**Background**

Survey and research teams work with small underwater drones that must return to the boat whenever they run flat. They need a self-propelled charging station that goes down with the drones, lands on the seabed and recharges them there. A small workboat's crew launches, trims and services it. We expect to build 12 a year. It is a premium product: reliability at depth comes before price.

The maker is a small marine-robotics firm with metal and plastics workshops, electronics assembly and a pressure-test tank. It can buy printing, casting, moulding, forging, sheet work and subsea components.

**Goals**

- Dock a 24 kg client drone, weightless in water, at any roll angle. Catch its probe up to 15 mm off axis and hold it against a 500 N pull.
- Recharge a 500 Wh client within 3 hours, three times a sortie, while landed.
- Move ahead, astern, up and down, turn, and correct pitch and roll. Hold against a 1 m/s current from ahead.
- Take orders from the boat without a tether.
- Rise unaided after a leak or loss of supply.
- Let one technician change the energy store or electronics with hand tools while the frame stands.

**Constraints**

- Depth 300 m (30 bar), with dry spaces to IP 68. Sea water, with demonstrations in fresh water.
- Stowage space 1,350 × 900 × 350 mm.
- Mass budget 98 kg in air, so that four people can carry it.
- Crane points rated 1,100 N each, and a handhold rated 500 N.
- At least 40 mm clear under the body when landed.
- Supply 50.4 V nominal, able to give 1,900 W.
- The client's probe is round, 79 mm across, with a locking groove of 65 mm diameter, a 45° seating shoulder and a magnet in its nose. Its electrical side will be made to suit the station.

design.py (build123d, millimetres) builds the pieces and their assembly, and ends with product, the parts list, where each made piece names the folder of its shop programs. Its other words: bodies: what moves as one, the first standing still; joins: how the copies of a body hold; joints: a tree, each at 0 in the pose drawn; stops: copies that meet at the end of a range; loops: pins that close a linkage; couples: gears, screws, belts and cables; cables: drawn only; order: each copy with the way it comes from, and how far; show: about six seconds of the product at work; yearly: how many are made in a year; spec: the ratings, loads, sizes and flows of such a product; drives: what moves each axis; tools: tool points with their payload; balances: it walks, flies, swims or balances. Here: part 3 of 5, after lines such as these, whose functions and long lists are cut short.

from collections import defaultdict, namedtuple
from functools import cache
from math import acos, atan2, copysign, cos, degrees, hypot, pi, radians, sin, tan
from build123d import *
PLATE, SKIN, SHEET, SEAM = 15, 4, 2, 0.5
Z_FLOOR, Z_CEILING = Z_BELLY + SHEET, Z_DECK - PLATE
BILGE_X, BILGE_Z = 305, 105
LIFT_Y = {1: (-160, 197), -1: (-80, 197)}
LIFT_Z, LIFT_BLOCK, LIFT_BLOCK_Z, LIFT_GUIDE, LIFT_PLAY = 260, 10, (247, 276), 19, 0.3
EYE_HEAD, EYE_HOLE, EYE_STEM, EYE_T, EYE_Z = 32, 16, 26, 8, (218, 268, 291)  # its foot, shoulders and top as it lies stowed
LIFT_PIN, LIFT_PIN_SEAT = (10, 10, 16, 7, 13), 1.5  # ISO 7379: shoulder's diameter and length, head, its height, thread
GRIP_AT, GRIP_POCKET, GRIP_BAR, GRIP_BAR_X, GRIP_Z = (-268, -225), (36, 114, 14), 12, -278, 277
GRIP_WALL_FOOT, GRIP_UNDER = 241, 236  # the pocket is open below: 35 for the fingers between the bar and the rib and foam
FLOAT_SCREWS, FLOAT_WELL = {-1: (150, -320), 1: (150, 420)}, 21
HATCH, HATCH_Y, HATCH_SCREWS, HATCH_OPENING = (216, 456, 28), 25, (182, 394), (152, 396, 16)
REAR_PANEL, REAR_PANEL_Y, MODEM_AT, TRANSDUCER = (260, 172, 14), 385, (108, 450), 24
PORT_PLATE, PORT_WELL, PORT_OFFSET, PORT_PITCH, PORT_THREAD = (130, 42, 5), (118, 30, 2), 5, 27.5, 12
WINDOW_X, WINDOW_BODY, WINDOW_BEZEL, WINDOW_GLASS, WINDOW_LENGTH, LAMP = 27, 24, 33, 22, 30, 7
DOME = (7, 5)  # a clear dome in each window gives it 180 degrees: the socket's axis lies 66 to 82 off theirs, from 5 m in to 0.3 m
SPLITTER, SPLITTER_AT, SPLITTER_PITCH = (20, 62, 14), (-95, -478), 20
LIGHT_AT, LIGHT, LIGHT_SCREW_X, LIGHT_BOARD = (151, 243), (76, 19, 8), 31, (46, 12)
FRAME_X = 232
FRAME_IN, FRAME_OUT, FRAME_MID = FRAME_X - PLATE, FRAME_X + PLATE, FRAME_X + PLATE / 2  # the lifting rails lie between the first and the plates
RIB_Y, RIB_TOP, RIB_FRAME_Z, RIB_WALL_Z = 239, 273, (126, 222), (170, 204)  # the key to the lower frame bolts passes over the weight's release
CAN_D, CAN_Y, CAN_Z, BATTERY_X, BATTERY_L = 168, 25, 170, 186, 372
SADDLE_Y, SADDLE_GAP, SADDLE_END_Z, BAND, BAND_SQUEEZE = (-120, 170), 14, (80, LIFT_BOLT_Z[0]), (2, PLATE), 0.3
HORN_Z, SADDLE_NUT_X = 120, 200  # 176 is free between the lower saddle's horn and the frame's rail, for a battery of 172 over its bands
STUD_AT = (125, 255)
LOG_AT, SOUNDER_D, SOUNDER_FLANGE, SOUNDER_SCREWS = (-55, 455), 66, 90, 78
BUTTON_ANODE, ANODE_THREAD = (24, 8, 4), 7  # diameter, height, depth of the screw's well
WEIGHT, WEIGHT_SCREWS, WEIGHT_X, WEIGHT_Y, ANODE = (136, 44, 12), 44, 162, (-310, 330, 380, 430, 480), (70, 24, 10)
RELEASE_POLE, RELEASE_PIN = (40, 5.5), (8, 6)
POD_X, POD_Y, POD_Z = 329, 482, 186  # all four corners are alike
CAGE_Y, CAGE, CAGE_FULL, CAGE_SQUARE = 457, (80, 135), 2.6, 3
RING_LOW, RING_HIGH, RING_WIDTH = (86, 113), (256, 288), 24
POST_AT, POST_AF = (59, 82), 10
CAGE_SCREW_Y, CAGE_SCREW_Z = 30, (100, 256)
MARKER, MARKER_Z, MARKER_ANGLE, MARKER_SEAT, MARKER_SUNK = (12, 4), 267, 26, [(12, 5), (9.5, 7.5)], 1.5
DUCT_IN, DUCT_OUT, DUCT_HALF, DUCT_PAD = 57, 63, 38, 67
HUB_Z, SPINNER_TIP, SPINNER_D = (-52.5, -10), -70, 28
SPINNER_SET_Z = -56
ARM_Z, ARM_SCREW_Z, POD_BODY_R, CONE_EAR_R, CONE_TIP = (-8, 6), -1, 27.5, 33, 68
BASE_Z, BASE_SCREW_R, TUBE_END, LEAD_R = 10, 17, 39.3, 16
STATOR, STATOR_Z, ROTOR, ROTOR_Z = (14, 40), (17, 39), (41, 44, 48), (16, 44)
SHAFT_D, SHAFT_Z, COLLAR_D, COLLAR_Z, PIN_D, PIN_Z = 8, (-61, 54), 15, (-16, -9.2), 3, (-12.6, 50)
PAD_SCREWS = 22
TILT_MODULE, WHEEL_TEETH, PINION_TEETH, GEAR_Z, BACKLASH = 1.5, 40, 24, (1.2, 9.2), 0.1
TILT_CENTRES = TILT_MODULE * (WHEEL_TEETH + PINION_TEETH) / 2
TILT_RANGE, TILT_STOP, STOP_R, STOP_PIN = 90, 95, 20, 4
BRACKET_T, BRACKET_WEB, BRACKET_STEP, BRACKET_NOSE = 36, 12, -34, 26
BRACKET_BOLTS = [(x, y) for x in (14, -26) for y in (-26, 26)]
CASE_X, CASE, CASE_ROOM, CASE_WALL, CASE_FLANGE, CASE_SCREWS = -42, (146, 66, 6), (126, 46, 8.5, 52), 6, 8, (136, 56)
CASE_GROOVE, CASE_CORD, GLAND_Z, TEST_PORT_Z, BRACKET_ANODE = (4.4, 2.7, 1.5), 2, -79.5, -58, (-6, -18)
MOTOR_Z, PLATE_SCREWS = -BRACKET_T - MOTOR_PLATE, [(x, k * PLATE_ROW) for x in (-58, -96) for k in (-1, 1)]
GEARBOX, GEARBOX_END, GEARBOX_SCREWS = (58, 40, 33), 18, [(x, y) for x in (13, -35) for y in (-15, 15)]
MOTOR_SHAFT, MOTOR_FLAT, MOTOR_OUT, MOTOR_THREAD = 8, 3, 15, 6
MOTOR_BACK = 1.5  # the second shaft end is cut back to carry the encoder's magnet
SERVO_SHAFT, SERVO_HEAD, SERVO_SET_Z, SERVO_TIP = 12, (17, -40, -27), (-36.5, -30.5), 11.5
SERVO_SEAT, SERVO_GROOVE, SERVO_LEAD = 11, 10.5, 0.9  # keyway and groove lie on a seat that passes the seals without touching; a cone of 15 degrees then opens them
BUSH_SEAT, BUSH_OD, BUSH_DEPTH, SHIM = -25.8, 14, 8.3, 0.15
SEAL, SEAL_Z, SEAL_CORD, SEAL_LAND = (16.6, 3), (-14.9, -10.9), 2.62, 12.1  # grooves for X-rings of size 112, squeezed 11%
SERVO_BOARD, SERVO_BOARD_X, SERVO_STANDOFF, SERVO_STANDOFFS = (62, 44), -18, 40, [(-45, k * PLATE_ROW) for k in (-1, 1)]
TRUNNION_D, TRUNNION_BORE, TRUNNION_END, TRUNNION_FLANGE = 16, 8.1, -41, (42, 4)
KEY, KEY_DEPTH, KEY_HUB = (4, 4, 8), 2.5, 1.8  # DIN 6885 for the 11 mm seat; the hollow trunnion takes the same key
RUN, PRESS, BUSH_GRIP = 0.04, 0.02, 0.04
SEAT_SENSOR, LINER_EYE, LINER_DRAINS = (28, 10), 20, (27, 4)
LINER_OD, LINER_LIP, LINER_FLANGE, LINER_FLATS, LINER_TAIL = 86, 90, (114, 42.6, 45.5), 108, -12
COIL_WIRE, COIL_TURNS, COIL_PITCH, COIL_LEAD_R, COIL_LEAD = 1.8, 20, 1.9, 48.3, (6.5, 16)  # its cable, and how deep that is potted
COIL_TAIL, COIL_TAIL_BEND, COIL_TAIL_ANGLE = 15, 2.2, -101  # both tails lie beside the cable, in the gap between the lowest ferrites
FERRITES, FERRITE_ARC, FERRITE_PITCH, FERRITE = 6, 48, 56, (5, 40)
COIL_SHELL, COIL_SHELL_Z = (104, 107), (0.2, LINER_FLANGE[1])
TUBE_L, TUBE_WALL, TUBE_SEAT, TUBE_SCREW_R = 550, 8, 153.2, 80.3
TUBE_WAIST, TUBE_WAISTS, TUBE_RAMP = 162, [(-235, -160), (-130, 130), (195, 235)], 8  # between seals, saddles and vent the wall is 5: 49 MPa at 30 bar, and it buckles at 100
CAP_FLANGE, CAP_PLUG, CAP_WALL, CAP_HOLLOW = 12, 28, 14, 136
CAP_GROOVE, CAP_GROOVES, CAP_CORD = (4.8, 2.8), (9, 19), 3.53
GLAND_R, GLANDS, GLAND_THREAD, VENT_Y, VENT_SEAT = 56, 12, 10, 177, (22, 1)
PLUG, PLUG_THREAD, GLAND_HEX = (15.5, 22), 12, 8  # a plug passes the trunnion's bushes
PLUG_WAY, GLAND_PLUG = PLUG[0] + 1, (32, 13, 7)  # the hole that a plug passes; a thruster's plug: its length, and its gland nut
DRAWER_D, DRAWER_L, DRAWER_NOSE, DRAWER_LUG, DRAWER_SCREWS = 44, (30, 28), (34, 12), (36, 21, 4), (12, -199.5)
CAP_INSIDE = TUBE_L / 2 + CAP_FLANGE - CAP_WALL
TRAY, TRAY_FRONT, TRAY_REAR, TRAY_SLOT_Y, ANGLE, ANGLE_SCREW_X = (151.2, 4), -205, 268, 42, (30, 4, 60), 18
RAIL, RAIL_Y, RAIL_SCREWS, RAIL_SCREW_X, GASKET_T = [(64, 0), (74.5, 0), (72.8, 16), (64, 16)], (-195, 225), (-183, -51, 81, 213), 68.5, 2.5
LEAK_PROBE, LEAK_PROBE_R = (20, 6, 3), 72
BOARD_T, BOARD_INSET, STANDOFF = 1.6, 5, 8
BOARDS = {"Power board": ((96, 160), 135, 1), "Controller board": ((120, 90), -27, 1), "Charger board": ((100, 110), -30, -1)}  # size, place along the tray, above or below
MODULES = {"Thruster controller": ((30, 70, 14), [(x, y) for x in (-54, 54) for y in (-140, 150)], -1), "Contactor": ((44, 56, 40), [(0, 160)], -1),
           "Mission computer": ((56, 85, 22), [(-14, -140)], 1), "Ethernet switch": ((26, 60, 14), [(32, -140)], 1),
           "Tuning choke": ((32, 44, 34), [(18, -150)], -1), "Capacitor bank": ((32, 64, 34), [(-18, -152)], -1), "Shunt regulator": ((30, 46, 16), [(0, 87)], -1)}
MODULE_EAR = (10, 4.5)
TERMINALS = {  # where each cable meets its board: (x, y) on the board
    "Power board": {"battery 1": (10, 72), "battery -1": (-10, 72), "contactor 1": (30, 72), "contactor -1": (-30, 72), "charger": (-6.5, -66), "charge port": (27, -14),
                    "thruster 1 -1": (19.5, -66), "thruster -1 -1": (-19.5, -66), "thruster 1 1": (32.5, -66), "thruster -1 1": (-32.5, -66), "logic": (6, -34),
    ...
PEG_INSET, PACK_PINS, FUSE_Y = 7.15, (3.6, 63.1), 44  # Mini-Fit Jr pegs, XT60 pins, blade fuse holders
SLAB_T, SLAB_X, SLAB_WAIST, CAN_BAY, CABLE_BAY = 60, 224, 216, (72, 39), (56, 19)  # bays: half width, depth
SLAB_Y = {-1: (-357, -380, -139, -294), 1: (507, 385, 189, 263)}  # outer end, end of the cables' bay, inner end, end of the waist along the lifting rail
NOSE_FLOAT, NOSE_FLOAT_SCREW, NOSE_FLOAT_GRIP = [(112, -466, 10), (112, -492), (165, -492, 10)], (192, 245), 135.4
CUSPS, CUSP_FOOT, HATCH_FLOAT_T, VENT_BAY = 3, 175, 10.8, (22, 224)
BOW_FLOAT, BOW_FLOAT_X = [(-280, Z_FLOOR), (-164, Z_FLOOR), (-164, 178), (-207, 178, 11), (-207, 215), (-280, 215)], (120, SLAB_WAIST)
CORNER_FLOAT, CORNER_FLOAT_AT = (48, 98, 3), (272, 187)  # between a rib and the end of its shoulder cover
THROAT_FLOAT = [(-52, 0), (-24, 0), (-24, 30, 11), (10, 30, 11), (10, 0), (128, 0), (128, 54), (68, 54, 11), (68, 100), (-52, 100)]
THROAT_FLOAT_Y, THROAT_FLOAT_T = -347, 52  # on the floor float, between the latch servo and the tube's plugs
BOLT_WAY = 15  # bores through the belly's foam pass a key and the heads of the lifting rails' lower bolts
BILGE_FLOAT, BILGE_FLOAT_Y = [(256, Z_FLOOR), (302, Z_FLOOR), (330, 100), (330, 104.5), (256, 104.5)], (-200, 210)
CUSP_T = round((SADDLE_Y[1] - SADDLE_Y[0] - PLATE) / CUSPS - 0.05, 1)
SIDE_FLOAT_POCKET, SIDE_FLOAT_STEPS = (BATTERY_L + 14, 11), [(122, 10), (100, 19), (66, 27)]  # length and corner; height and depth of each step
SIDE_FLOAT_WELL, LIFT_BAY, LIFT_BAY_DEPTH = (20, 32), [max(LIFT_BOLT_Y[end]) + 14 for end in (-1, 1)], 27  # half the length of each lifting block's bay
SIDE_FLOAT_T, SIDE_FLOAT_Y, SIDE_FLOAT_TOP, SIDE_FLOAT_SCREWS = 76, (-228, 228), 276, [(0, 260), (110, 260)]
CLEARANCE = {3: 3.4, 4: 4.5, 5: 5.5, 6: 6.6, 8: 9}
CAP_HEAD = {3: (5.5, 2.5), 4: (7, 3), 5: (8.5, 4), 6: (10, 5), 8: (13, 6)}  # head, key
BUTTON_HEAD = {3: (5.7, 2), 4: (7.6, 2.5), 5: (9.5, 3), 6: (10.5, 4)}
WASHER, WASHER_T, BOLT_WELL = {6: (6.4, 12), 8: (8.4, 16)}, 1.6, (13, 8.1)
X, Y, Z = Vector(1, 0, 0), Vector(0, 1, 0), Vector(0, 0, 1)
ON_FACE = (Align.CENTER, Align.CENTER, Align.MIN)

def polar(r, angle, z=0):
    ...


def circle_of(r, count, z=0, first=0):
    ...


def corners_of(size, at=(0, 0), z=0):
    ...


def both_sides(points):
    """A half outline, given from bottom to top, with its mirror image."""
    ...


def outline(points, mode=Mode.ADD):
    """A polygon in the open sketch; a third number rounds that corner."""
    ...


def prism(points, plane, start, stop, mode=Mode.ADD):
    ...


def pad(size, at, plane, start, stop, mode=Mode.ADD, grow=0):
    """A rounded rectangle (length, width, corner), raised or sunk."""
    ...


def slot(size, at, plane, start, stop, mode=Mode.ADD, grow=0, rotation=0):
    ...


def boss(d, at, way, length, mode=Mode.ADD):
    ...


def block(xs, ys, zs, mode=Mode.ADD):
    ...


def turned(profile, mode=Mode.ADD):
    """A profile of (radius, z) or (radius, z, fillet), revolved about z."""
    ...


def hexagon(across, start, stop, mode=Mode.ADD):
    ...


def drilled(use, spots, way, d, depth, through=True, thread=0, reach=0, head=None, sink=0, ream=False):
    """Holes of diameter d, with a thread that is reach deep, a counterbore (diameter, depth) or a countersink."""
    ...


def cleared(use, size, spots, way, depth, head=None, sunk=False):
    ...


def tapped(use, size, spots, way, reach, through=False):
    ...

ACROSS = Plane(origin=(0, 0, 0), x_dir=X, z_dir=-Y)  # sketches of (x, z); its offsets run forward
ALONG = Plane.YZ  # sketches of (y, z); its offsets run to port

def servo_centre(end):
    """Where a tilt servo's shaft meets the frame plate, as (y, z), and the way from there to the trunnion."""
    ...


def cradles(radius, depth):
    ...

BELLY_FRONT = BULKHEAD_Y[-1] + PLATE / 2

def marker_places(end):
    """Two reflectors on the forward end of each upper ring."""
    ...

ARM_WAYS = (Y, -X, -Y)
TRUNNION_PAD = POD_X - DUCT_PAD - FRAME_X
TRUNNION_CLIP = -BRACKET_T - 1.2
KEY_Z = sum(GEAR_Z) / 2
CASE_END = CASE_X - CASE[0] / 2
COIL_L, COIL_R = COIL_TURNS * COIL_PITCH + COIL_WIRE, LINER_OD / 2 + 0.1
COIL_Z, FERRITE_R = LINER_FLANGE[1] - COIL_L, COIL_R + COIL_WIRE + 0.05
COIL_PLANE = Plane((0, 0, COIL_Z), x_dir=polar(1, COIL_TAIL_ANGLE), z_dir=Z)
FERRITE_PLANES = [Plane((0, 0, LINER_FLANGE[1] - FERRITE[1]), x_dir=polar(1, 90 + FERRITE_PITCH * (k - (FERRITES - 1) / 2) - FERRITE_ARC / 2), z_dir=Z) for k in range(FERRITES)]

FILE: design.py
def make_coil():
    r, bend = COIL_R + COIL_WIRE / 2, COIL_TAIL_BEND
    with BuildPart() as coil:
        turned([(COIL_R, 0), (COIL_R + COIL_WIRE, 0), (COIL_R + COIL_WIRE, COIL_L), (COIL_R, COIL_L)])
        for end in (-1, 1):
            z = COIL_L / 2 + end * COIL_TURNS * COIL_PITCH / 2
            with BuildLine() as tail:
                FilletPolyline((r, end * bend, z), (r + 2 * bend, end * bend, z), (r + 2 * bend, end * bend, z - end * (bend + COIL_TAIL)), radius=bend)
            with BuildSketch(Plane((r, end * bend, z), z_dir=X)):
                Circle(COIL_WIRE / 2 - 0.02)
            sweep(path=tail.line)
    return coil.part


def make_coil_shell():
    """Stands on the liner's flange, and is the mould in which the coil is potted."""
    return make_ring(*COIL_SHELL, *COIL_SHELL_Z)


def make_coil_potting():
    """Poured under vacuum with the liner on its mouth, once the cable's cores are soldered to the coil's tails: 2 mm or more cover wire, joints and ferrites, and the cable's jacket is sealed in it."""
    with BuildPart() as resin:
        add(make_ring(LINER_OD, COIL_SHELL[0], *COIL_SHELL_Z))
        boss(2 * FERRITE_R + 0.4, (0, 0, COIL_Z), Z, COIL_L, Mode.SUBTRACT)
        with Locations(*FERRITE_PLANES):
            add(make_ferrite(), mode=Mode.SUBTRACT)
        for end in (-1, 1):
            pad((COIL_TAIL_BEND + COIL_WIRE, COIL_TAIL + COIL_TAIL_BEND + COIL_WIRE, 0.4), (end * COIL_TAIL_BEND / 2, COIL_L / 2 + end * (COIL_L - COIL_WIRE - COIL_TAIL - COIL_TAIL_BEND) / 2),
                Plane(COIL_PLANE.origin, x_dir=COIL_PLANE.y_dir, z_dir=COIL_PLANE.x_dir), COIL_R + 1, COIL_R + COIL_WIRE + 2 * COIL_TAIL_BEND, Mode.SUBTRACT, 0.1)
        boss(COIL_LEAD[0], (0, -COIL_LEAD_R, 0), Z, COIL_LEAD[1], Mode.SUBTRACT)
    return resin.part


# ================================================================ electronics housing
TUBE_SEAT_L = CAP_PLUG + 4


def make_tube():
    bore, seat, half = CAN_D / 2 - TUBE_WALL, TUBE_SEAT / 2, TUBE_L / 2
    with BuildPart() as tube:
        mouth = [(CAN_D / 2, half), (seat + 1, half), (seat, half - 3), (seat, half - TUBE_SEAT_L), (bore, half - TUBE_SEAT_L - 2)]
        waists = [p for a, b in TUBE_WAISTS for p in ((CAN_D / 2, a), (TUBE_WAIST / 2, a + TUBE_RAMP), (TUBE_WAIST / 2, b - TUBE_RAMP), (CAN_D / 2, b))]
        turned([*mouth, *[(r, -z) for r, z in reversed(mouth)], *waists])
        for end in (-1, 1):
            tapped("cap screws", 3, circle_of(TUBE_SCREW_R, 4, end * half), -Z * end, 9.5)
        boss(VENT_SEAT[0], (0, -CAN_D / 2, VENT_Y), Y, VENT_SEAT[1], Mode.SUBTRACT)
        tapped("vent plug", GLAND_THREAD, [(0, VENT_SEAT[1] - CAN_D / 2, VENT_Y)], Y, TUBE_WALL - VENT_SEAT[1] + 0.2, through=True)
    return tube.part


ANGLE_SCREW_Z = -TRAY[1] - 18
GLAND_SPOTS = circle_of(GLAND_R, GLANDS, first=15)


def make_end_cap():
    """z = 0 lies on the tube's end; the plug points to -z."""
    plug, (width, deep), floor = TUBE_SEAT / 2 - 0.04, CAP_GROOVE, CAP_FLANGE - CAP_WALL
    grooves = [p for z in reversed(CAP_GROOVES) for p in ((plug, -z - width / 2), (TUBE_SEAT / 2 - deep, -z - width / 2), (TUBE_SEAT / 2 - deep, width / 2 - z), (plug, width / 2 - z))]
    with BuildPart() as cap:
        turned([(0, floor), (CAP_HOLLOW / 2, floor), (CAP_HOLLOW / 2, -CAP_PLUG), (plug - 0.7, -CAP_PLUG), (plug, 2 - CAP_PLUG), *grooves, (plug, 0),
                (CAN_D / 2, 0), (CAN_D / 2, CAP_FLANGE - 0.5), (CAN_D / 2 - 0.5, CAP_FLANGE), (0, CAP_FLANGE)])
        tapped("anode", 4, [Z * CAP_FLANGE], -Z, ANODE_THREAD)
        tapped("connectors", GLAND_THREAD, [p + Z * CAP_FLANGE for p in GLAND_SPOTS], -Z, CAP_WALL, through=True)
        cleared("tube screws", 3, circle_of(TUBE_SCREW_R, 4, CAP_FLANGE), -Z, CAP_FLANGE)
        tapped("tray angle or drawer plug", 4, [(k * ANGLE_SCREW_X, ANGLE_SCREW_Z, floor) for k in (-1, 1)], Z, 9)
    return cap.part


ANGLE_TRAY_Y = CAP_INSIDE - 20


def board_holes(size, at=(0, 0), z=0):
    return corners_of((size[0] - 2 * BOARD_INSET, size[1] - 2 * BOARD_INSET), at, z)


def module_holes(size, at=(0, 0), z=0):
    return [Vector(at[0], at[1] + k * (size[1] + MODULE_EAR[0]) / 2, z) for k in (-1, 1)]


def make_tray():
    """Its upper face lies on the tube's axis; it hangs from the rear cap, and its two heat rails steady it in the tube."""
    half, thick = TRAY[0] / 2, TRAY[1]
    with BuildPart() as tray:
        prism(both_sides([(half, TRAY_FRONT, 8), (half, 235, 8), (35, 235, 5), (35, TRAY_REAR, 5)]), Plane.XY, -thick, 0)
        pad((110, 20, 6), (0, TRAY_SLOT_Y), Plane.XY, -thick, 0, Mode.SUBTRACT)
        tapped("heat rails", 3, [(side * RAIL_SCREW_X, y, 0) for side in (-1, 1) for y in RAIL_SCREWS], -Z, thick, through=True)
        tapped("drawer socket", 3, [(side * DRAWER_SCREWS[0], DRAWER_SCREWS[1], 0) for side in (-1, 1)], -Z, thick, through=True)
        tapped("boards", 3, [p for size, y, _ in BOARDS.values() for p in board_holes(size, (0, y))], -Z, thick, through=True)
        tapped("modules", 3, [p for size, spots, _ in MODULES.values() for at in spots for p in module_holes(size, at)], -Z, thick, through=True)
        cleared("angle screws", 4, [(k * ANGLE_SCREW_X / 2, ANGLE_TRAY_Y, 0) for k in (-1, 1)], -Z, thick)
    return tray.part


RAIL_L, RAIL_MIDDLE, RAIL_H = RAIL_Y[1] - RAIL_Y[0], sum(RAIL_Y) / 2, RAIL[-1][1]


def make_heat_rail():
    """Leads the tray's heat through a gasket into the tube's wall: both give 7 W/K, so 80 W lift the tray 11 K above the sea."""
    with BuildPart() as rail:
        prism(RAIL, ACROSS, -RAIL_L / 2, RAIL_L / 2)
        cleared("tray screws", 3, [(RAIL_SCREW_X, y - RAIL_MIDDLE, RAIL_H) for y in RAIL_SCREWS], -Z, RAIL_H)
    return rail.part


def make_tray_angle():
    """Its corner lies on the x axis; the legs point to -y and -z."""
    leg, wall, length = ANGLE
    with BuildPart() as angle:
        prism([(0, 0), (-leg, 0), (-leg, -wall), (-wall, -wall), (-wall, -leg), (0, -leg)], ALONG, -length / 2, length / 2)
        tapped("tray screws", 4, [(k * ANGLE_SCREW_X / 2, ANGLE_TRAY_Y - CAP_INSIDE, 0) for k in (-1, 1)], -Z, wall, through=True)
        cleared("cap screws", 4, [(k * ANGLE_SCREW_X, 0, ANGLE_SCREW_Z + TRAY[1]) for k in (-1, 1)], -Y, wall)
    return angle.part


def make_board(size, holes):
    with BuildPart() as board:
        pad((*size, 3), (0, 0), Plane.XY, 0, BOARD_T)
        for at, d in holes:
            boss(d, at, Z, BOARD_T, Mode.SUBTRACT)
    return board.part


def make_tray_board(name):
    """With the holes for its screws, and for the pegs, pins and studs of its power connectors."""
    size = BOARDS[name][0]
    holes = [(at, 3.2) for at in board_holes(size)]
    for terminal, (x, y) in TERMINALS[name].items():
        if terminal.startswith("battery"):
            holes += [((x + k * PACK_PINS[0], PACK_PINS[1]), 2.7) for k in (-1, 1)] + [((x, FUSE_Y), 2.4)]
        elif terminal.startswith("contactor"):
            holes.append(((x, y), 4.3))
        elif name == "Charger board" and terminal in ("supply", "coil", "choke"):
            holes.append(((x, copysign(size[1] / 2 - PEG_INSET, y)), 3))
    return make_board(size, holes)


SERVO_BOARD_HOLES = [(x - SERVO_BOARD_X, y) for x, y in SERVO_STANDOFFS]


def make_servo_board():
    return make_board(SERVO_BOARD, [(at, 3.2) for at in SERVO_BOARD_HOLES])


def make_light_board():
    return make_board(LIGHT_BOARD, [])


# ================================================================ buoyancy: rigid closed-cell PVC foam of 250 kg/m3, good for 300 m
def make_deck_float(end):
    """Slab that hangs under the deck, hollowed over the batteries, the tube and its cables; the aft one is cut for the vent plug and the modem."""
    (outer, cables, inner, waist), (half, deep) = SLAB_Y[end], CAN_BAY
    with BuildPart() as slab:
        prism(both_sides([(SLAB_X, outer, 10), (SLAB_X, waist + end * 12), (SLAB_WAIST, waist, 10), (SLAB_WAIST, inner)]), Plane.XY, 0, SLAB_T)
        if end > 0:
            pad((2 * VENT_BAY[0], 2 * (VENT_BAY[1] - inner), 11), (0, inner), Plane.XY, 0, SLAB_T, Mode.SUBTRACT)
            boss(SOUNDER_D + 4, MODEM_AT, Z, SLAB_T, Mode.SUBTRACT)
            slot((SOUNDER_FLANGE, 20), MODEM_AT, Plane.XY, 0, SLAB_T, Mode.SUBTRACT, 2, 90)
        pad((2 * CABLE_BAY[0], 2 * abs(cables - CAN_Y), 11), (0, CAN_Y), Plane.XY, 0, CABLE_BAY[1], Mode.SUBTRACT)
        for x, length in ((-BATTERY_X, BATTERY_L + 12), (0, TUBE_L + 2 * CAP_FLANGE + 16), (BATTERY_X, BATTERY_L + 12)):
            pad((2 * half, length, 11), (x, CAN_Y), Plane.XY, 0, deep, Mode.SUBTRACT)
        x, y = FLOAT_SCREWS[end]
        drilled("deck screws", [(side * x, y, 0) for side in (-1, 1)], Z, 6, SLAB_T, head=(16, FLOAT_WELL))
    return slab.part


def make_nose_float():
    """Slides forward under the brow, and is screwed to the front bulkhead."""
    seat, rear, (x, z) = BELLY_FRONT + NOSE_FLOAT_GRIP, SLAB_Y[-1][0] - 3, NOSE_FLOAT_SCREW
    with BuildPart() as slab:
        prism(both_sides([*NOSE_FLOAT, (NOSE_FLOAT[-1][0], BELLY_FRONT), (SLAB_X, BELLY_FRONT), (SLAB_X, seat), (x - 16, seat, 10), (x - 30, rear)]), Plane.XY, Z_CEILING - SLAB_T, Z_CEILING)
        for y, way in ((BELLY_FRONT, Y), (seat, -Y)):
            drilled("bulkhead screws", [(side * x, y, z) for side in (-1, 1)], way, 7, NOSE_FLOAT_GRIP / 2 + 1)
    return slab.part


def make_hatch_float():
    """Lies under the hatch, where it can be pared to set the buoyancy."""
    with BuildPart() as foam:
        pad(HATCH_OPENING, (0, 0), Plane.XY, 0, HATCH_FLOAT_T, grow=-0.5)
    return foam.part


def make_bow_float():
    """Stands on the belly ahead of a battery, stepped under the service cables; drawn as (y, z)."""
    with BuildPart() as foam:
        thick = BOW_FLOAT_X[1] - BOW_FLOAT_X[0]
        prism(BOW_FLOAT, Plane.XY, 0, thick)
        drilled("way to the rail's bolt", [(-RIB_Y, RIB_FRAME_Z[0], thick)], -Z, BOLT_WAY, thick)
    return foam.part


def make_throat_float():
    """Arches over the coil's cable, and is stepped under the port thruster's; drawn as (x, z)."""
    with BuildPart() as foam:
        prism(THROAT_FLOAT, Plane.XY, 0, THROAT_FLOAT_T)
    return foam.part


def make_cusp_float():
    """Fills the hollow between the tube and a battery; drawn as (x, z)."""
    with BuildPart() as cusp:
        block((SEAM, SLAB_WAIST), (CUSP_FOOT, Z_CEILING - 1), (0, CUSP_T))
        cradles(CAN_D / 2 + 0.15, CUSP_T)
        for z, way in ((0, Z), (CUSP_T, -Z)):
            drilled("stud", [(*STUD_AT, z)], way, 6.2, CUSP_T / 2 + 1)
    return cusp.part


def make_keel_float(thick):
    """Lies on the belly beside a saddle, under the tube and a battery; drawn as (x, z)."""
    with BuildPart() as keel:
        block((SEAM, SLAB_X), (Z_FLOOR + 0.1, HORN_Z), (0, thick))
        cradles(CAN_D / 2 + 0.15, thick)
    return keel.part


def make_bilge_float():
    """Lies in the belly's bend between the struts."""
    half = (BILGE_FLOAT_Y[1] - BILGE_FLOAT_Y[0]) / 2
    with BuildPart() as foam:
        prism(BILGE_FLOAT, ACROSS, -half, half)
    return foam.part


def make_corner_float():
    with BuildPart() as foam:
        pad(CORNER_FLOAT, (0, 0), Plane.XY, 0, SIDE_FLOAT_T)
        drilled("frame screw", [Z * SIDE_FLOAT_T], -Z, 7, SIDE_FLOAT_T, head=SIDE_FLOAT_WELL)
    return foam.part


def make_block_float(size):
    with BuildPart() as foam:
        Box(*size, align=(Align.CENTER, Align.CENTER, Align.MAX))
    return foam.part


def make_bored_float(size, y):
    """Stands on the belly with its middle at y, in line with a lifting rail's lower bolt, and is bored for the key."""
    with BuildPart() as foam:
        add(make_block_float(size))
        drilled("way to the rail's bolt", [(size[0] / 2, copysign(RIB_Y, y) - y, RIB_FRAME_Z[0] - Z_FLOOR - size[2])], -X, BOLT_WAY, size[0])
    return foam.part


def make_side_float(side):
    """Drawn as (y, z); the battery and the lifting gear lie in the pocket of its inner face, and the port one is cut for the service cables."""
    (front, back), top, thick = SIDE_FLOAT_Y, SIDE_FLOAT_TOP, side * SIDE_FLOAT_T
    fore, aft, grip = LIFT_Y[side][0] + LIFT_BAY[0] + 2, LIFT_Y[side][1] - LIFT_BAY[1] - 2, GRIP_AT[1] + GRIP_POCKET[1] / 2 + 14
    upper = [(back, 252), (aft, 252, 11), (aft, top), (fore, top), (fore, 252, 11)]
    upper += [(front, 252)] if side > 0 else [(grip, 252), (grip, GRIP_UNDER, 11), (front, GRIP_UNDER)]
    leads = [(front, 208), (-72, 208, 11), (-72, 166, 11), (front, 166)] if side > 0 else []
    with BuildPart() as slab:
        prism([(front, 140), (-192, 140, 11), (-192, BILGE_Z), (212, BILGE_Z), (212, 140, 11), (back, 140), *upper, *leads], Plane.XY, 0, thick)
        for height, depth in SIDE_FLOAT_STEPS:
            pad((SIDE_FLOAT_POCKET[0], height, SIDE_FLOAT_POCKET[1]), (CAN_Y, CAN_Z), Plane.XY, 0, side * depth, Mode.SUBTRACT)
        for y, half in zip(LIFT_Y[side], LIFT_BAY):
            pad((2 * half, 2 * (LIFT_Z - EYE_Z[0] + 2), 11), (y, LIFT_Z), Plane.XY, 0, side * LIFT_BAY_DEPTH, Mode.SUBTRACT)
        drilled("frame screws", [(y, z, thick) for y, z in SIDE_FLOAT_SCREWS], -Z * side, 7, SIDE_FLOAT_T, head=SIDE_FLOAT_WELL)
    return slab.part


# ================================================================ bought parts
@cache
def make_screw(standard, d, length):
    r, tip = d / 2, min(0.12 * d, 0.6)
    shank = [(0, -length), (r - tip, -length), (r, tip - length)]
    if standard == "ISO4762":
        (head, key), top = CAP_HEAD[d], d
        profile = [*shank, (r, 0), (head / 2, 0), (head / 2, 0.9 * d), (0.45 * head, d), (0, d)]
    elif standard == "ISO7380":
        (head, key), top = BUTTON_HEAD[d], 0.55 * d
        profile = [*shank, (r, 0), (head / 2, 0), (head / 2, 0.08 * d), (0.4 * head, 0.32 * d), (0.25 * head, top), (0, top)]
    elif standard == "ISO10642":
        key, top = BUTTON_HEAD[d][1], 0
        profile = [*shank, (r, -0.62 * d), (1.12 * d, 0), (0, 0)]
    elif standard == "ISO4026":
        key, top = d / 2, 0
        profile = [*shank, (r, 0), (0, 0)]
    else:
        key, top = 0.7 * d, 0.83 * d
        profile = [(0, -length), (0.1 * d, -length), (r, 0.8 * d - length), (r, 0), (0.95 * d, 0), (0.95 * d, 0.48 * d), (0.62 * d, top), (0, top)]
    with BuildPart() as screw:
        turned(profile)
        hexagon(key, top - 0.38 * d, top, Mode.SUBTRACT)
    return screw.part


def make_ring(bore, outside, start, stop):
    with BuildPart() as ring:
        turned([(bore / 2, start), (outside / 2, start), (outside / 2, stop), (bore / 2, stop)])
    return ring.part


def make_nut(d, across, height, collar=0):
    with BuildPart() as nut:
        hexagon(across, 0, height)
        if collar:
            boss(0.92 * across, (0, 0, height), Z, collar - height)
        boss(d, (0, 0, 0), Z, 20, Mode.SUBTRACT)
    return nut.part


def make_rod(d, start, stop):
    with BuildPart() as rod:
        boss(d, (0, 0, start), Z, stop - start)
        chamfer(rod.edges().filter_by(GeomType.CIRCLE), min(0.1 * d, 0.2 * (stop - start)))
    return rod.part


def make_barrel_nut(d, outside):
    with BuildPart() as nut:
        Cylinder(outside / 2, PLATE)
        Cylinder(d / 2, outside, rotation=(0, 90, 0), mode=Mode.SUBTRACT)
        block((-outside, outside), (-0.6, 0.6), (PLATE / 2 - 1.5, PLATE), Mode.SUBTRACT)
    return nut.part


def make_bush(bore, outside, length, flange):
    """With the oversize that holds it in an H7 seat."""
    r = (outside + BUSH_GRIP) / 2
    with BuildPart() as bush:
        turned([(bore / 2, 1), (flange / 2, 1), (flange / 2, 0), (r, 0), (r, 1.6 - length), (r - 0.3, 1 - length), (bore / 2, 1 - length)])
    return bush.part


def make_circlip(groove, width, lug):
    with BuildPart() as clip:
        with BuildSketch():
            with Locations((0, 0.2 * width)):
                Circle(groove / 2 + 0.8 * width)
            with Locations((0, -groove / 2)):
                Rectangle(9, 2 * lug)
            Circle(groove / 2 + lug, mode=Mode.INTERSECT)
            Circle(groove / 2, mode=Mode.SUBTRACT)
            Rectangle(3, groove, align=(Align.CENTER, Align.MAX), mode=Mode.SUBTRACT)
        extrude(amount=1)
    return clip.part


def make_key():
    with BuildPart() as key:
        slot((KEY[2], KEY[0]), (0, KEY_Z), ALONG, 0, KEY[1], rotation=90)
    return key.part


def make_standoff(length):
    with BuildPart() as standoff:
        hexagon(5.5, 0, length)
        boss(3, (0, 0, 0), -Z, 6)
        boss(3, (0, 0, length), -Z, 6, Mode.SUBTRACT)
    return standoff.part


def make_lifting_pin():
    """A shoulder screw; z = 0 is the end of its shoulder."""
    d, length, head, height, stud = LIFT_PIN
    with BuildPart() as pin:
        turned([(0, -stud), (3.2, -stud), (4, 0.8 - stud), (4, 0), (d / 2, 0), (d / 2, length), (head / 2, length), (head / 2, length + height - 0.8), (head / 2 - 0.8, length + height), (0, length + height)])
        hexagon(5, length + height - 4, length + height, Mode.SUBTRACT)
    return pin.part


SHEAR_SCREW = (8, 2.5)  # length; diameter and length of its point


def make_shear_screw():
    length, point = SHEAR_SCREW
    with BuildPart() as pin:
        turned([(0, -length), (point / 2, -length), (point / 2, point - length), (2, point + 0.5 - length), (2, 0), (0, 0)])
        hexagon(2, -1.5, 0, Mode.SUBTRACT)
    return pin.part


def make_heat_gasket():
    """As sold, on the slanted face of a heat rail; the tube's bore squeezes it."""
    low, high = (Vector(p) for p in RAIL[1:3])
    along = (high - low).normalized()
    low, high, out = low + along * 0.5, high - along * 0.5, along.cross(Z) * GASKET_T
    with BuildPart() as gasket:
        prism([tuple(p)[:2] for p in (low, low + out, high + out, high)], ACROSS, -RAIL_L / 2, RAIL_L / 2)
    return gasket.part


def drawer_nose(start, grow, mode):
    """It has a flat, which keys it."""
    d, length = DRAWER_NOSE
    with BuildSketch(Plane.XY.offset(start)) as sketch:
        Circle(d / 2 + grow)
        with Locations((0, -3)):
            Rectangle(2 * d, d + 2 * grow, mode=Mode.INTERSECT)
    extrude(sketch.sketch, amount=length + grow, mode=mode)


def make_drawer_plug():
    """Stands on the inside of the front cap, which is z = 0, and mates as that goes home."""
    with BuildPart() as plug:
        boss(DRAWER_D, (0, 0, 0), Z, DRAWER_L[0])
        pad((2 * ANGLE_SCREW_X + 12, 14, 6), (0, -ANGLE_SCREW_Z), Plane.XY, 0, ANGLE[1])
        drawer_nose(DRAWER_L[0], 0, Mode.ADD)
        chamfer(plug.edges().group_by(Axis.Z)[-1], 2)
        for k in (-1, 1):
            boss(CLEARANCE[4], (k * ANGLE_SCREW_X, -ANGLE_SCREW_Z), Z, ANGLE[1], Mode.SUBTRACT)
    return plug.part


def make_drawer_socket():
    """Drawn like its plug; its lug lies on the tray."""
    (width, length, thick), back = DRAWER_LUG, sum(DRAWER_L)
    with BuildPart() as socket:
        boss(DRAWER_D, (0, 0, DRAWER_L[0]), Z, DRAWER_L[1])
        block((-width / 2, width / 2), (-thick, 0), (back, back + length))
        drawer_nose(DRAWER_L[0], 0.2, Mode.SUBTRACT)
        for k in (-1, 1):
            boss(CLEARANCE[3], (k * DRAWER_SCREWS[0], 0, CAP_INSIDE + DRAWER_SCREWS[1]), -Y, thick, Mode.SUBTRACT)
    return socket.part


def make_seat_sensor():
    with BuildPart() as sensor:
        boss(SEAT_SENSOR[0], (0, 0, LINER_TAIL), -Z, SEAT_SENSOR[1])
        boss(LINER_EYE - 0.2, (0, 0, LINER_TAIL), Z, 3)
    return sensor.part


def make_leak_probe():
    with BuildPart() as probe:
        Box(*LEAK_PROBE, align=ON_FACE)
    return probe.part


def make_cap_o_ring():
    with BuildPart() as ring:
        Torus(TUBE_SEAT / 2 - CAP_GROOVE[1] + CAP_CORD / 2, CAP_CORD / 2)
    return ring.part


def make_case_o_ring():
    """As it lies in the case's groove."""
    (length, width, corner, _), middle = CASE_ROOM, CASE_GROOVE[0]
    with BuildPart() as ring:
        with BuildSketch(mode=Mode.PRIVATE) as groove:
            RectangleRounded(length + 2 * middle, width + 2 * middle, corner + middle)
        path = groove.sketch.wire()
        with BuildSketch(Plane(path @ 0, z_dir=path % 0)):
            Circle(CASE_CORD / 2)
        sweep(path=path)
    return ring.part


MOTOR_CAN = (31.5, 52)
MOTOR_TAGS = Vector(GEARBOX_END - GEARBOX[0] - MOTOR_CAN[1], 10, -GEARBOX[2] / 2)


def make_gear_motor():
    length, width, height = GEARBOX
    with BuildPart() as motor:
        pad((length, width, 3), (GEARBOX_END - length / 2, 0), Plane.XY, 0, -height)
        boss(MOTOR_CAN[0], (GEARBOX_END - length, 0, -height / 2), -X, MOTOR_CAN[1])
        for k in (-1, 1):
            block((MOTOR_TAGS.X - 4, MOTOR_TAGS.X), (k * MOTOR_TAGS.Y - 0.3, k * MOTOR_TAGS.Y + 0.3), (MOTOR_TAGS.Z - 1.4, MOTOR_TAGS.Z + 1.4))
        boss(13, (0, 0, 0), Z, 1)
        boss(MOTOR_SHAFT + 0.1, (0, 0, 1), -Z, height + 1, Mode.SUBTRACT)
        for at in GEARBOX_SCREWS:
            boss(4, at, -Z, MOTOR_THREAD, Mode.SUBTRACT)
    return motor.part


def make_gear_motor_shaft():
    with BuildPart() as shaft:
        add(make_rod(MOTOR_SHAFT, -GEARBOX[2] - MOTOR_BACK, MOTOR_OUT))
        block((MOTOR_FLAT, MOTOR_SHAFT), (-5, 5), (MOTOR_OUT - 12, MOTOR_OUT), Mode.SUBTRACT)
    return shaft.part


def make_stator():
    """Twelve wound teeth, potted in epoxy."""
    with BuildPart() as stator:
        add(make_ring(*STATOR, *STATOR_Z))
        for at in circle_of(STATOR[1] / 2, 12, STATOR_Z[0], 15):
            boss(2.5, at, Z, STATOR_Z[1] - STATOR_Z[0], Mode.SUBTRACT)
    return stator.part


def make_magnet_ring():
    with BuildPart() as ring:
        with BuildSketch(Plane.XY.offset(STATOR_Z[0])):
            Circle(ROTOR[1] / 2)
            Circle(ROTOR[0] / 2, mode=Mode.SUBTRACT)
            with PolarLocations(ROTOR[0] / 2, 14):
                Rectangle(6, 2, mode=Mode.SUBTRACT)
        extrude(amount=STATOR_Z[1] - STATOR_Z[0])
        add(make_ring(*ROTOR[1:], *ROTOR_Z))
    return ring.part


def make_ferrite():
    thick, length = FERRITE
    with BuildPart() as segment:
        with BuildSketch(Plane.XZ):
            outline([(FERRITE_R, 0), (FERRITE_R + thick, 0), (FERRITE_R + thick, length), (FERRITE_R, length)])
        revolve(axis=Axis.Z, revolution_arc=FERRITE_ARC)
    return segment.part


BATTERY_PLUG = 34


def make_battery():
    r, half = CAN_D / 2, BATTERY_L / 2
    with BuildPart() as battery:
        turned([(0, -half), (r - 2, -half), (r, 2 - half), (r, half - 2), (r - 2, half), (14, half), (14, half + 8), (11, half + 8), (11, half + BATTERY_PLUG), (0, half + BATTERY_PLUG)])
    return battery.part


GLAND_BORE, GLAND_STEM = 7.2, CAP_WALL


def make_gland(bore, length):
    """An M10 bulkhead fitting with an O-ring under its hexagon: penetrator, plug or sensor."""
    with BuildPart() as gland:
        hexagon(16, 0, 8)
        boss(14, (0, 0, 8), Z, length - 8)
        boss(GLAND_THREAD, (0, 0, 0), -Z, GLAND_STEM)
        if bore:
            boss(bore, (0, 0, length), -Z, length + GLAND_STEM, Mode.SUBTRACT)
    return gland.part


def make_bulkhead_connector():
    with BuildPart() as socket:
        hexagon(16, 0, GLAND_HEX)
        boss(PLUG_THREAD, (0, 0, GLAND_HEX), Z, 8)
        boss(GLAND_THREAD, (0, 0, 0), -Z, GLAND_STEM)
    return socket.part


def make_cable_plug():
    d, length = PLUG
    with BuildPart() as plug:
        turned([(PLUG_THREAD / 2, 0), (d / 2, 0), (d / 2, length - 6), (6.5, length), (0, length), (0, 8.5), (PLUG_THREAD / 2, 8.5)])
    return plug.part


def make_thruster_plug():
    """It is fitted to the motor's lead once that is threaded through pod and trunnion, and its gland nut lets it come off again."""
    length, across, nut = GLAND_PLUG
    with BuildPart() as plug:
        turned([(PLUG_THREAD / 2, 0), (PLUG[0] / 2, 0), (PLUG[0] / 2, length - nut - 1), (across / 2 - 1, length - nut), (0, length - nut), (0, 8.5), (PLUG_THREAD / 2, 8.5)])
        hexagon(across, length - nut, length)
        boss(5, (0, 0, length), -Z, nut, Mode.SUBTRACT)
    return plug.part


SPLITTER_SOCKETS = [Vector(0, k * SPLITTER_PITCH, SPLITTER[2]) for k in (-1, 0, 1)]


def make_light_splitter():
    with BuildPart() as splitter:
        pad((*SPLITTER[:2], 5), (0, 0), Plane.XY, 0, SPLITTER[2])
        for at in SPLITTER_SOCKETS:
            boss(PLUG_THREAD, at, Z, 8)
    return splitter.part


PORT_STEM, PORT_NUT, KEY_SLOT = 20, (18, 6), (2.5, 12)


def make_service_fitting(key):
    """Its stem takes the nut, and then the plug of its lead. The key switch has a slot in its face, a connector a round mouth."""
    mouth = [(0, 4)] if key else [(2, 4), (2, 2), (0, 2)]
    with BuildPart() as fitting:
        turned([(0, -PORT_STEM), (PORT_THREAD / 2, -PORT_STEM), (PORT_THREAD / 2, 0), (10.5, 0), (10.5, 3), (9.5, 4), (7, 4), (7, 1.5), (4.5, 1.5), (4.5, 4), *mouth])
        if key:
            block((-KEY_SLOT[0] / 2, KEY_SLOT[0] / 2), (-KEY_SLOT[1] / 2, KEY_SLOT[1] / 2), (1.5, 4), Mode.SUBTRACT)
    return fitting.part

def make_window_body():
    """Its fisheye lens stands up into the dome."""
    with BuildPart() as body:
        turned([(0, -WINDOW_LENGTH), (10.5, -WINDOW_LENGTH), (10.5, -8), (WINDOW_BODY / 2, -8), (WINDOW_BODY / 2, 0), (WINDOW_BEZEL / 2, 0), (WINDOW_BEZEL / 2, 2), (WINDOW_BEZEL / 2 - 1, 3),
                (WINDOW_GLASS / 2, 3), (WINDOW_GLASS / 2, 0), (3.5, 0), (3.5, 3.5), (2, 5), (0, 5)])
    return body.part


def make_dome_window():
    with BuildPart() as window:
        for d, r, mode in ((WINDOW_GLASS, DOME[0], Mode.ADD), (2 * DOME[1], DOME[1], Mode.SUBTRACT)):
            boss(d, (0, 0, 0), Z, 3, mode)
            with Locations((0, 0, 3)):
                Sphere(r, arc_size1=0, align=ON_FACE, mode=mode)
    return window.part


SOUNDER_H = 48


def make_sounder(head, reach, hole):
    """Acoustic head that looks out through belly or deck."""
    with BuildPart() as sounder:
        boss(SOUNDER_D, (0, 0, 0), Z, SOUNDER_H)
        boss(head, (0, 0, 0), -Z, reach)
        slot((SOUNDER_FLANGE, 20), (0, 0), Plane.XY, 0, 10, rotation=90)
        for k in (-1, 1):
            boss(hole, (0, k * SOUNDER_SCREWS / 2, 0), Z, 10, Mode.SUBTRACT)
    return sounder.part


def make_weight_release():
    """Its magnet's pole stands out under the belly, so that the weight touches nothing else."""
    with BuildPart() as release:
        add(make_sounder(*RELEASE_POLE, 5))
        r, length = RELEASE_PIN[0] / 2, RELEASE_PIN[1]
        turned([(0, -RELEASE_POLE[1]), (r + 0.8, -RELEASE_POLE[1]), (r - 1, -RELEASE_POLE[1] - length), (0, -RELEASE_POLE[1] - length)])
    return release.part


def make_belly_fitting(size):
    """An anode or the compass, with the screw holes of a trim weight."""
    with BuildPart() as fitting:
        pad((*size[:2], 8), (0, 0), Plane.XY, 0, size[2])
        for k in (-1, 1):
            boss(5, (k * WEIGHT_SCREWS / 2, 0, 0), Z, 10, Mode.SUBTRACT)
    return fitting.part


def make_button_anode():
    d, height, well = BUTTON_ANODE
    with BuildPart() as anode:
        turned([(2.25, 0), (d / 2, 0), (d / 2, height, 3), (4, height), (4, height - well), (2.25, height - well)])
    return anode.part


def make_module(name):
    size = MODULES[name][0]
    with BuildPart() as module:
        pad((*size[:2], 2), (0, 0), Plane.XY, 0, size[2])
        pad((MODULE_EAR[0], size[1] + 2 * MODULE_EAR[0], 3), (0, 0), Plane.XY, 0, MODULE_EAR[1])
        for at in module_holes(size):
            boss(CLEARANCE[3], at, Z, MODULE_EAR[1], Mode.SUBTRACT)
    return module.part


# ================================================================ where every copy sits, in the order of assembly
PLACES, BODIES, JOINS, ORDER, SCREWS = defaultdict(list), defaultdict(list, hull=[]), [], [], {}
JOINTS, COUPLES, DRIVES, LOOPS, STOPS = [], [], [], [], []
SCREW_NAMES = {"ISO4762": "Cap screw M", "ISO7380": "Button screw M", "ISO10642": "Countersunk screw M", "ISO4026": "Set screw M", "TAPPING": "Tapping screw "}
CORNERS = {(1, -1): "front port", (-1, -1): "front starboard", (1, 1): "rear port", (-1, 1): "rear starboard"}
SIDES = {1: "port", -1: "starboard"}
LOWER_RINGS = {(1, -1): "Lower ring left", (-1, -1): "Lower ring right", (1, 1): "Lower ring rear port", (-1, 1): "Lower ring rear starboard"}
WORLD = Plane.XY


def numbers(vector):
    return [round(v, 4) for v in Vector(vector)]


def way_in(frame, way):
    return frame.from_local_coords(way) - frame.origin


def within(frame, at=(0, 0, 0), up=Z, along=None):
    """The frame of a copy that sits at a point of another frame, with its z axis along up."""
    along = along or (X if abs(up.X) < 0.9 else Y)
    return Plane(frame.from_local_coords(at), x_dir=way_in(frame, along), z_dir=way_in(frame, up))


def place(piece, frame, body="hull"):
    PLACES[piece].append(frame.location)
    BODIES[body].append(f"{piece}-{len(PLACES[piece])}")
    return BODIES[body][-1]


def copies(piece, shape):
    return [location * shape for location in PLACES[piece]]


def put(steps, piece, frames, way=None, travel=60, body="hull", join=None, **more):
    """Places copies and adds the step that brings them in, from way."""
    names = [place(piece, frame, body) for frame in (frames if isinstance(frames, list) else [frames])]
    steps.append({"put": names, **({"from": numbers(way), "travel": travel} if way else {}), **more})
    if join:
        JOINS.extend([name, *join] for name in names)
    return names if isinstance(frames, list) else names[0]


def fit(steps, piece, frame, spots, out, travel=20, body="hull", join=None):
    """Round parts that go in along their own axis."""
    return put(steps, piece, [within(frame, at, out) for at in spots], way_in(frame, out), travel, body, join)


def screw(steps, standard, d, length, frame, spots, out, body="hull"):
    name = f"{SCREW_NAMES[standard]}{d}x{length}"
    SCREWS[name] = (standard, d, length)
    return fit(steps, name, frame, spots, out, length + 5, body)


def washers(steps, d, frame, spots, out, travel=20):
    """Lays washers on the plastic, and gives the seats that they make."""
    fit(steps, f"Washer M{d}", frame, spots, out, travel)
    return [Vector(at) + out * WASHER_T for at in spots]


def bolt(steps, d, length, frame, spots, out, travel=20):
    screw(steps, "ISO4762", d, length, frame, washers(steps, d, frame, spots, out, travel), out)


def lock_nut(steps, d, spots, out):
    fit(steps, f"Lock nut M{d}", WORLD, washers(steps, d, WORLD, spots, out), out)


def inserts(steps, d, host, frame, spots, out):
    fit(steps, f"Insert M{d}", frame, spots, out, 15, join=(host, "press"))  # they are knurled and melted in


def anode(steps, frame, at, out):
    """Each housing has its own zinc, screwed into a bare thread; its parts touch on faces that are masked from the anodising."""
    fit(steps, "Housing anode", frame, [at], out)
    screw(steps, "ISO4762", 4, 10, frame, [Vector(at) + out * (BUTTON_ANODE[1] - BUTTON_ANODE[2])], out)


def group(name):
    ORDER.append({"group": name, "steps": []})
    return ORDER[-1]["steps"]


def bring(steps, name, way, travel):
    steps.append({"put": ["@" + name], "from": numbers(way), "travel": travel})


def sidestep(steps, aside):
    """What the last step brings in comes to the start of its way from one side."""
    step = steps[-1]
    step["path"] = [numbers(Vector(step.pop("from")) * step.pop("travel")), numbers(aside)]


def hinge(name, on, frame, limits=None, axis=None):
    JOINTS.append({"name": name, "type": "hinge", "on": on, "moves": name, "at": numbers(frame.origin), "axis": numbers(axis or frame.z_dir), **({"range": limits} if limits else {})})


def plate_at(y):
    """Frame of a crosswise plate whose middle lies at y."""
    return ACROSS.offset(-y - PLATE / 2)


TRAY_FRAME = within(WORLD, (0, CAN_Y, CAN_Z))
CAP_FRAMES = {end: within(TRAY_FRAME, (0, end * TUBE_L / 2, 0), Y * end, -X * end) for end in (-1, 1)}
SPARE_PORTS = {(1, 7): "Depth sensor", (1, 9): "Blanking plug"}
LEAK_FRAME = within(CAP_FRAMES[1], (0, -LEAK_PROBE_R, -CAP_PLUG), -Z)
DRAWER = within(TRAY_FRAME, (0, -CAP_INSIDE, 0), Y)


def build_housing():
    """It is wired, shut and tested on the bench: the rear cap carries the tray, and the front cap meets it in a drawer connector."""
    steps = group("tray")
    put(steps, "Tray", TRAY_FRAME)
    put(steps, "Tray angle", within(TRAY_FRAME, (0, CAP_INSIDE, -TRAY[1])), -Z)
    screw(steps, "ISO4762", 4, 8, TRAY_FRAME, [(k * ANGLE_SCREW_X / 2, ANGLE_TRAY_Y, 0) for k in (-1, 1)], Z)
    for end, frame in CAP_FRAMES.items():
        steps = group(f"cap {end}")
        cap = put(steps, "End cap", frame)
        put(steps, "Cap O-ring", [within(frame, (0, 0, -z)) for z in CAP_GROOVES], in_place="opened")  # they are stretched over the plug
        for k, at in enumerate(GLAND_SPOTS):
            fit(steps, SPARE_PORTS.get((end, k), "Bulkhead connector"), frame, [at + Z * CAP_FLANGE], Z)
        anode(steps, frame, Z * CAP_FLANGE, Z)
        if end < 0:
            put(steps, "Drawer plug", DRAWER, Y)
            screw(steps, "ISO4762", 4, 12, DRAWER, [(k * ANGLE_SCREW_X, -ANGLE_SCREW_Z, ANGLE[1]) for k in (-1, 1)], Z)
    put(steps, "Leak probe", LEAK_FRAME, -Y, 20, join=(cap, "glue"))  # it rides with the tray, plugged in, and ends up 2 above the seal's bore, the lowest place in the tube
    bring(steps, "tray", -Y, 60)
    screw(steps, "ISO4762", 4, 12, TRAY_FRAME, [(k * ANGLE_SCREW_X, CAP_INSIDE - ANGLE[1], ANGLE_SCREW_Z) for k in (-1, 1)], -Y)
    for side in SIDES:
        frame = within(TRAY_FRAME, (0, RAIL_MIDDLE, 0), along=X * side)
        put(steps, "Heat gasket", frame, X * side, 20, join=(put(steps, "Heat rail", frame, Z), "glue"))
        screw(steps, "ISO4762", 3, 20, TRAY_FRAME, [(side * RAIL_SCREW_X, y, RAIL_H) for y in RAIL_SCREWS], Z)
    put(steps, "Drawer socket", DRAWER, Z)
    screw(steps, "ISO4762", 3, 8, TRAY_FRAME, [(side * DRAWER_SCREWS[0], DRAWER_SCREWS[1], DRAWER_LUG[2]) for side in SIDES], Z)
    for name, (size, spots, up) in MODULES.items():
        frames = [within(TRAY_FRAME, (x, y, min(up, 0) * TRAY[1]), Z * up, X * up) for x, y in spots]
        put(steps, name, frames, Z * up)
        screw(steps, "ISO4762", 3, 8, WORLD, [f.from_local_coords(p) for f in frames for p in module_holes(size, z=MODULE_EAR[1])], Z * up)
    for name, (size, y, up) in BOARDS.items():
        frame = within(TRAY_FRAME, (0, y, min(up, 0) * TRAY[1]), Z * up, X * up)
        fit(steps, "Standoff", frame, board_holes(size), Z)
        put(steps, name, frame.offset(STANDOFF), Z * up)
        screw(steps, "ISO4762", 3, 6, frame, board_holes(size, z=STANDOFF + BOARD_T), Z)
    steps = group("housing")
    tube = put(steps, "Tube", within(TRAY_FRAME, up=Y))
    fit(steps, "Vent plug", TRAY_FRAME, [(0, VENT_Y, CAN_D / 2 - VENT_SEAT[1])], Z)  # it is reached through the hatch
    for end in (1, -1):
        bring(steps, f"cap {end}", Y * end, TUBE_L if end > 0 else 60)
        screw(steps, "ISO4762", 3, 20, CAP_FRAMES[end], circle_of(TUBE_SCREW_R, 4, CAP_FLANGE), Z)
    return tube, steps


def add_bands(steps, x, can):
    # the bands are stretched over the can
    return [put(steps, "Clamp band", within(WORLD, (x, y, CAN_Z), Y), Y * copysign(1, y), 200, join=(can, "press")) for y in SADDLE_Y]


def build_servo(name, frame, bracket, phase):
    """A sealed worm servo on its bracket; the shaft stands turned by phase."""
    body, rotor = f"{name} servo", within(frame, along=polar(1, phase))
    out, seat, face = frame.z_dir, frame.offset(-BRACKET_T), frame.offset(MOTOR_Z)
    steps = group(f"{name} motor")
    motor, spindle = place("Gear motor", face), place("Gear motor shaft", rotor.offset(MOTOR_Z), body)
    steps.append({"put": [motor, spindle]})
    fit(steps, "Encoder magnet", face, [(0, 0, -GEARBOX[2] - MOTOR_BACK)], -Z, body=body, join=(spindle, "glue"))
    put(steps, "Servo shaft", rotor, out, body=body)
    screw(steps, "ISO4026", 4, 5, rotor, [(MOTOR_FLAT + 5, 0, z) for z in SERVO_SET_Z], X, body)
    put(steps, "Motor plate", frame, out)
    screw(steps, "ISO10642", 4, 10, seat, GEARBOX_SCREWS, Z)
    fit(steps, "Servo standoff", face, SERVO_STANDOFFS, -Z, SERVO_STANDOFF + 5)
    steps = group(f"{name} case")
    put(steps, "Servo case", frame)
    put(steps, "Case O-ring", within(seat, (CASE_X, 0, CASE_CORD / 2 - CASE_GROOVE[2])), out)
    fit(steps, "Penetrator", frame, [(CASE_END, 0, GLAND_Z)], -X)
    fit(steps, "Blanking plug", frame, [(CASE_END, 0, TEST_PORT_Z)], -X)  # each servo is tested under vacuum here
    steps = group(body)
    head = put(steps, bracket, frame)
    put(steps, "Rotary seal", [frame.offset(z) for z in SEAL_Z], in_place="opened")  # they are folded into their grooves
    for z, way in ((0, Z), (BUSH_SEAT, -Z)):
        fit(steps, "Servo bush", frame, [(0, 0, z)], way, 30, join=(head, "press"))
    if bracket == "Corner bracket":
        for z, way in ((0, Z), (-BRACKET_T, -Z)):
            fit(steps, "Trunnion bush", frame, [(TILT_CENTRES, 0, z)], way, join=(head, "press"))
    bring(steps, f"{name} motor", -out, 60)
    screw(steps, "ISO4762", 3, 12, face, PLATE_SCREWS, -Z)
    back = face.offset(-SERVO_STANDOFF - BOARD_T)
    put(steps, "Servo board", within(back, (SERVO_BOARD_X, 0, 0)), -out)
    screw(steps, "ISO4762", 3, 6, back, SERVO_STANDOFFS, -Z)
    bring(steps, f"{name} case", -out, 60)
    screw(steps, "ISO4762", 4, 16, seat.offset(-CASE_FLANGE), corners_of(CASE_SCREWS, (CASE_X, 0)), -Z)
    up = Y * copysign(1, frame.y_dir.Z)
    anode(steps, frame, Vector(BRACKET_ANODE[0], 0, BRACKET_ANODE[1]) + up * CASE[1] / 2, up)
    put(steps, "Shim", rotor.offset(GEAR_Z[0] - SHIM), out, body=body)  # picked for 0.05 to 0.1 of end play, so that the bush and not the gearbox bears the sea's 340 N
    hinge(body, "hull", frame)
    return steps, rotor, [motor, spindle]


def pod_frame(side, end):
    return within(WORLD, (side * POD_X, end * POD_Y, POD_Z), Y, -X * side)


def trunnion_frame(side, end):
    return within(WORLD, (side * FRAME_X, end * POD_Y, POD_Z), X * side, -Z)


def servo_frame(side, end):
    centre, toward = servo_centre(end)
    return within(WORLD, (side * FRAME_X, centre.X, centre.Y), X * side, Vector(0, toward.X, toward.Y))


def build_pod(side, end):
    name, frame, axle = CORNERS[side, end], pod_frame(side, end), trunnion_frame(side, end)
    pod, spin = f"{name} tilt", f"{name} propeller"
    steps = group(f"{name} rotor")
    shaft = put(steps, "Propeller shaft", frame, body=spin)
    cap = put(steps, "Rotor cap", frame, Y, body=spin)
    fit(steps, "Cap pin", frame, [(-8, 0, PIN_Z[1])], X, body=spin, join=(shaft, "press"))
    magnets = put(steps, "Magnet ring", frame, -Y, 120, spin, (cap, "glue"))
    steps = group(f"{name} pod")
    put(steps, "Motor base", frame, body=pod)
    put(steps, "Duct", frame, Y, 120, pod)  # it goes on before the stator, whose bare lead is then fed through arm, duct and trunnion, and gets its plug last
    for way in ARM_WAYS:
        screw(steps, "TAPPING", 3.5, 16, frame, [way * (DUCT_PAD - 4) + Z * ARM_SCREW_Z], way, pod)
    tube = put(steps, "Bearing tube", frame, Y, body=pod)
    screw(steps, "TAPPING", 2.9, 13, frame, [(0, k * BASE_SCREW_R, BASE_Z + 3) for k in (-1, 1)], Z, pod)
    stator = put(steps, "Stator", frame, Y, body=pod, join=(tube, "glue"))
    for z, way in ((TUBE_END, Z), (ARM_Z[0], -Z)):
        fit(steps, "Thruster bush", frame, [(0, 0, z)], way, body=pod, join=(tube, "press"))
    bring(steps, f"{name} rotor", Y, 120)
    put(steps, "Shaft collar", frame, -Y, body=spin)
    fit(steps, "Drive pin", frame, [(-12, 0, PIN_Z[0])], X, 85, spin, (shaft, "press"))
    put(steps, f"Propeller {SIDES[side]}", frame, -Y, body=spin)
    put(steps, "Spinner", frame, -Y, body=spin)
    screw(steps, "ISO4026", 4, 10, frame, [(0, 1 - SPINNER_D / 2, SPINNER_SET_Z)], -Y, spin)
    put(steps, "Tail cone", frame, Y, body=pod)
    screw(steps, "TAPPING", 2.9, 13, frame, [(0, k * CONE_EAR_R, ARM_Z[1] + 5) for k in (-1, 1)], Z, pod)
    trunnion = put(steps, "Trunnion", axle, -axle.z_dir, body=pod)
    put(steps, "Cable sleeve", axle.offset(TRUNNION_END - 1), -axle.z_dir, 90, pod, (trunnion, "glue"))
    screw(steps, "TAPPING", 3.5, 13, axle, corners_of((PAD_SCREWS, PAD_SCREWS), z=TRUNNION_PAD - TRUNNION_FLANGE[1]), -Z, pod)
    put(steps, "Key", within(axle, (TRUNNION_D / 2 - KEY_DEPTH, 0, 0)), axle.x_dir, body=pod, join=(trunnion, "glue"))
    bring(ORDER, f"{name} pod", axle.z_dir, 100)
    put(ORDER, "Trunnion circlip", axle.offset(TRUNNION_CLIP - 1.05), body=pod, in_place="opened")
    hinge(pod, "hull", axle, [-TILT_RANGE, TILT_RANGE], X)
    hinge(spin, pod, frame)
    DRIVES.append({"joint": spin, "by": [stator, magnets], "rated": 1.1, "peak": 1.3, "speed": 18000})


def limiters(plate, frame):
    fit(ORDER, "Compression limiter", frame, BRACKET_BOLTS, Z, join=(plate, "press"))


def build_drive(side, end, plate):
    name, frame, axle = CORNERS[side, end], servo_frame(side, end), trunnion_frame(side, end)
    pod, body, out = f"{name} tilt", f"{name} servo", frame.z_dir
    steps = group(f"{name} wheel")
    wheel = put(steps, "Tilt wheel", axle, body=pod)
    fit(steps, "Stop pin", frame, [(TILT_CENTRES - STOP_R, 0, GEAR_Z[1] - 12)], Z, body=pod, join=(wheel, "press"))
    bring(ORDER, f"{name} wheel", -out, 30)  # its pocket keeps it within the reach of its own and the trunnion's chamfer, and the pinion keeps its keyway down
    limiters(plate, frame)
    steps, rotor, motor = build_servo(name, frame, "Corner bracket", 180 / PINION_TEETH)
    put(steps, "Key", within(rotor, (SERVO_SEAT / 2 - KEY_DEPTH, 0, 0)), rotor.x_dir, body=body)
    pinion = put(steps, "Tilt pinion", rotor, out, body=body)
    put(steps, "Pinion circlip", rotor.offset(GEAR_Z[1] + 0.02), body=body, in_place="opened")
    bring(ORDER, body, -out, 30)
    bolt(ORDER, 6, 20, frame, [(x, y, PLATE - BOLT_WELL[1]) for x, y in BRACKET_BOLTS], Z)
    COUPLES.append({"follows": body, "drive": pod, "ratio": -side * WHEEL_TEETH / PINION_TEETH, "between": [pinion, wheel]})
    DRIVES.append({"joint": pod, "by": motor, "rated": 5, "peak": 6, "speed": 36})


def cage_frame(side, end):
    return within(WORLD, (side * POD_X, end * CAGE_Y, 0), Z, -X * end)


def ring_group(name, piece, side, end, z):
    steps, spots = group(name), [Vector(side * FRAME_OUT, end * CAGE_Y + k * CAGE_SCREW_Y, z) for k in (-1, 1)]
    ring = put(steps, piece, cage_frame(side, end))
    inserts(steps, 6, ring, WORLD, spots, -X * side)
    return steps, ring, [at - X * side * PLATE for at in spots]


def build_lower_ring(side, end):
    name = f"{CORNERS[side, end]} lower ring"
    _, _, seats = ring_group(name, LOWER_RINGS[side, end], side, end, CAGE_SCREW_Z[0])
    bring(ORDER, name, X * side, 180)
    bolt(ORDER, 6, 25, WORLD, seats, -X * side)


def build_upper_ring(side, end):
    name, frame, posts = f"{CORNERS[side, end]} upper ring", cage_frame(side, end), [2 * v for v in POST_AT]
    steps, ring, seats = ring_group(name, f"Upper ring {CORNERS[side, end]}", side, end, CAGE_SCREW_Z[1])
    fit(steps, "Post insert", frame, corners_of(posts, z=RING_HIGH[0]), -Z, 15, join=(ring, "press"))
    put(steps, "Cage post", [within(frame, at, along=Y) for at in corners_of(posts, z=RING_LOW[1])], -Z)
    for at, facing in marker_places(end):
        put(steps, "Reflector", within(frame, at - facing * (MARKER[1] - 1), facing, Z), way_in(frame, facing), 20, join=(ring, "glue"))
    bring(ORDER, name, Z, 230)
    bolt(ORDER, 6, 25, WORLD, seats, -X * side)
    fit(ORDER, "Post screw", frame, corners_of(posts, z=RING_LOW[0] + 15), -Z, 30)
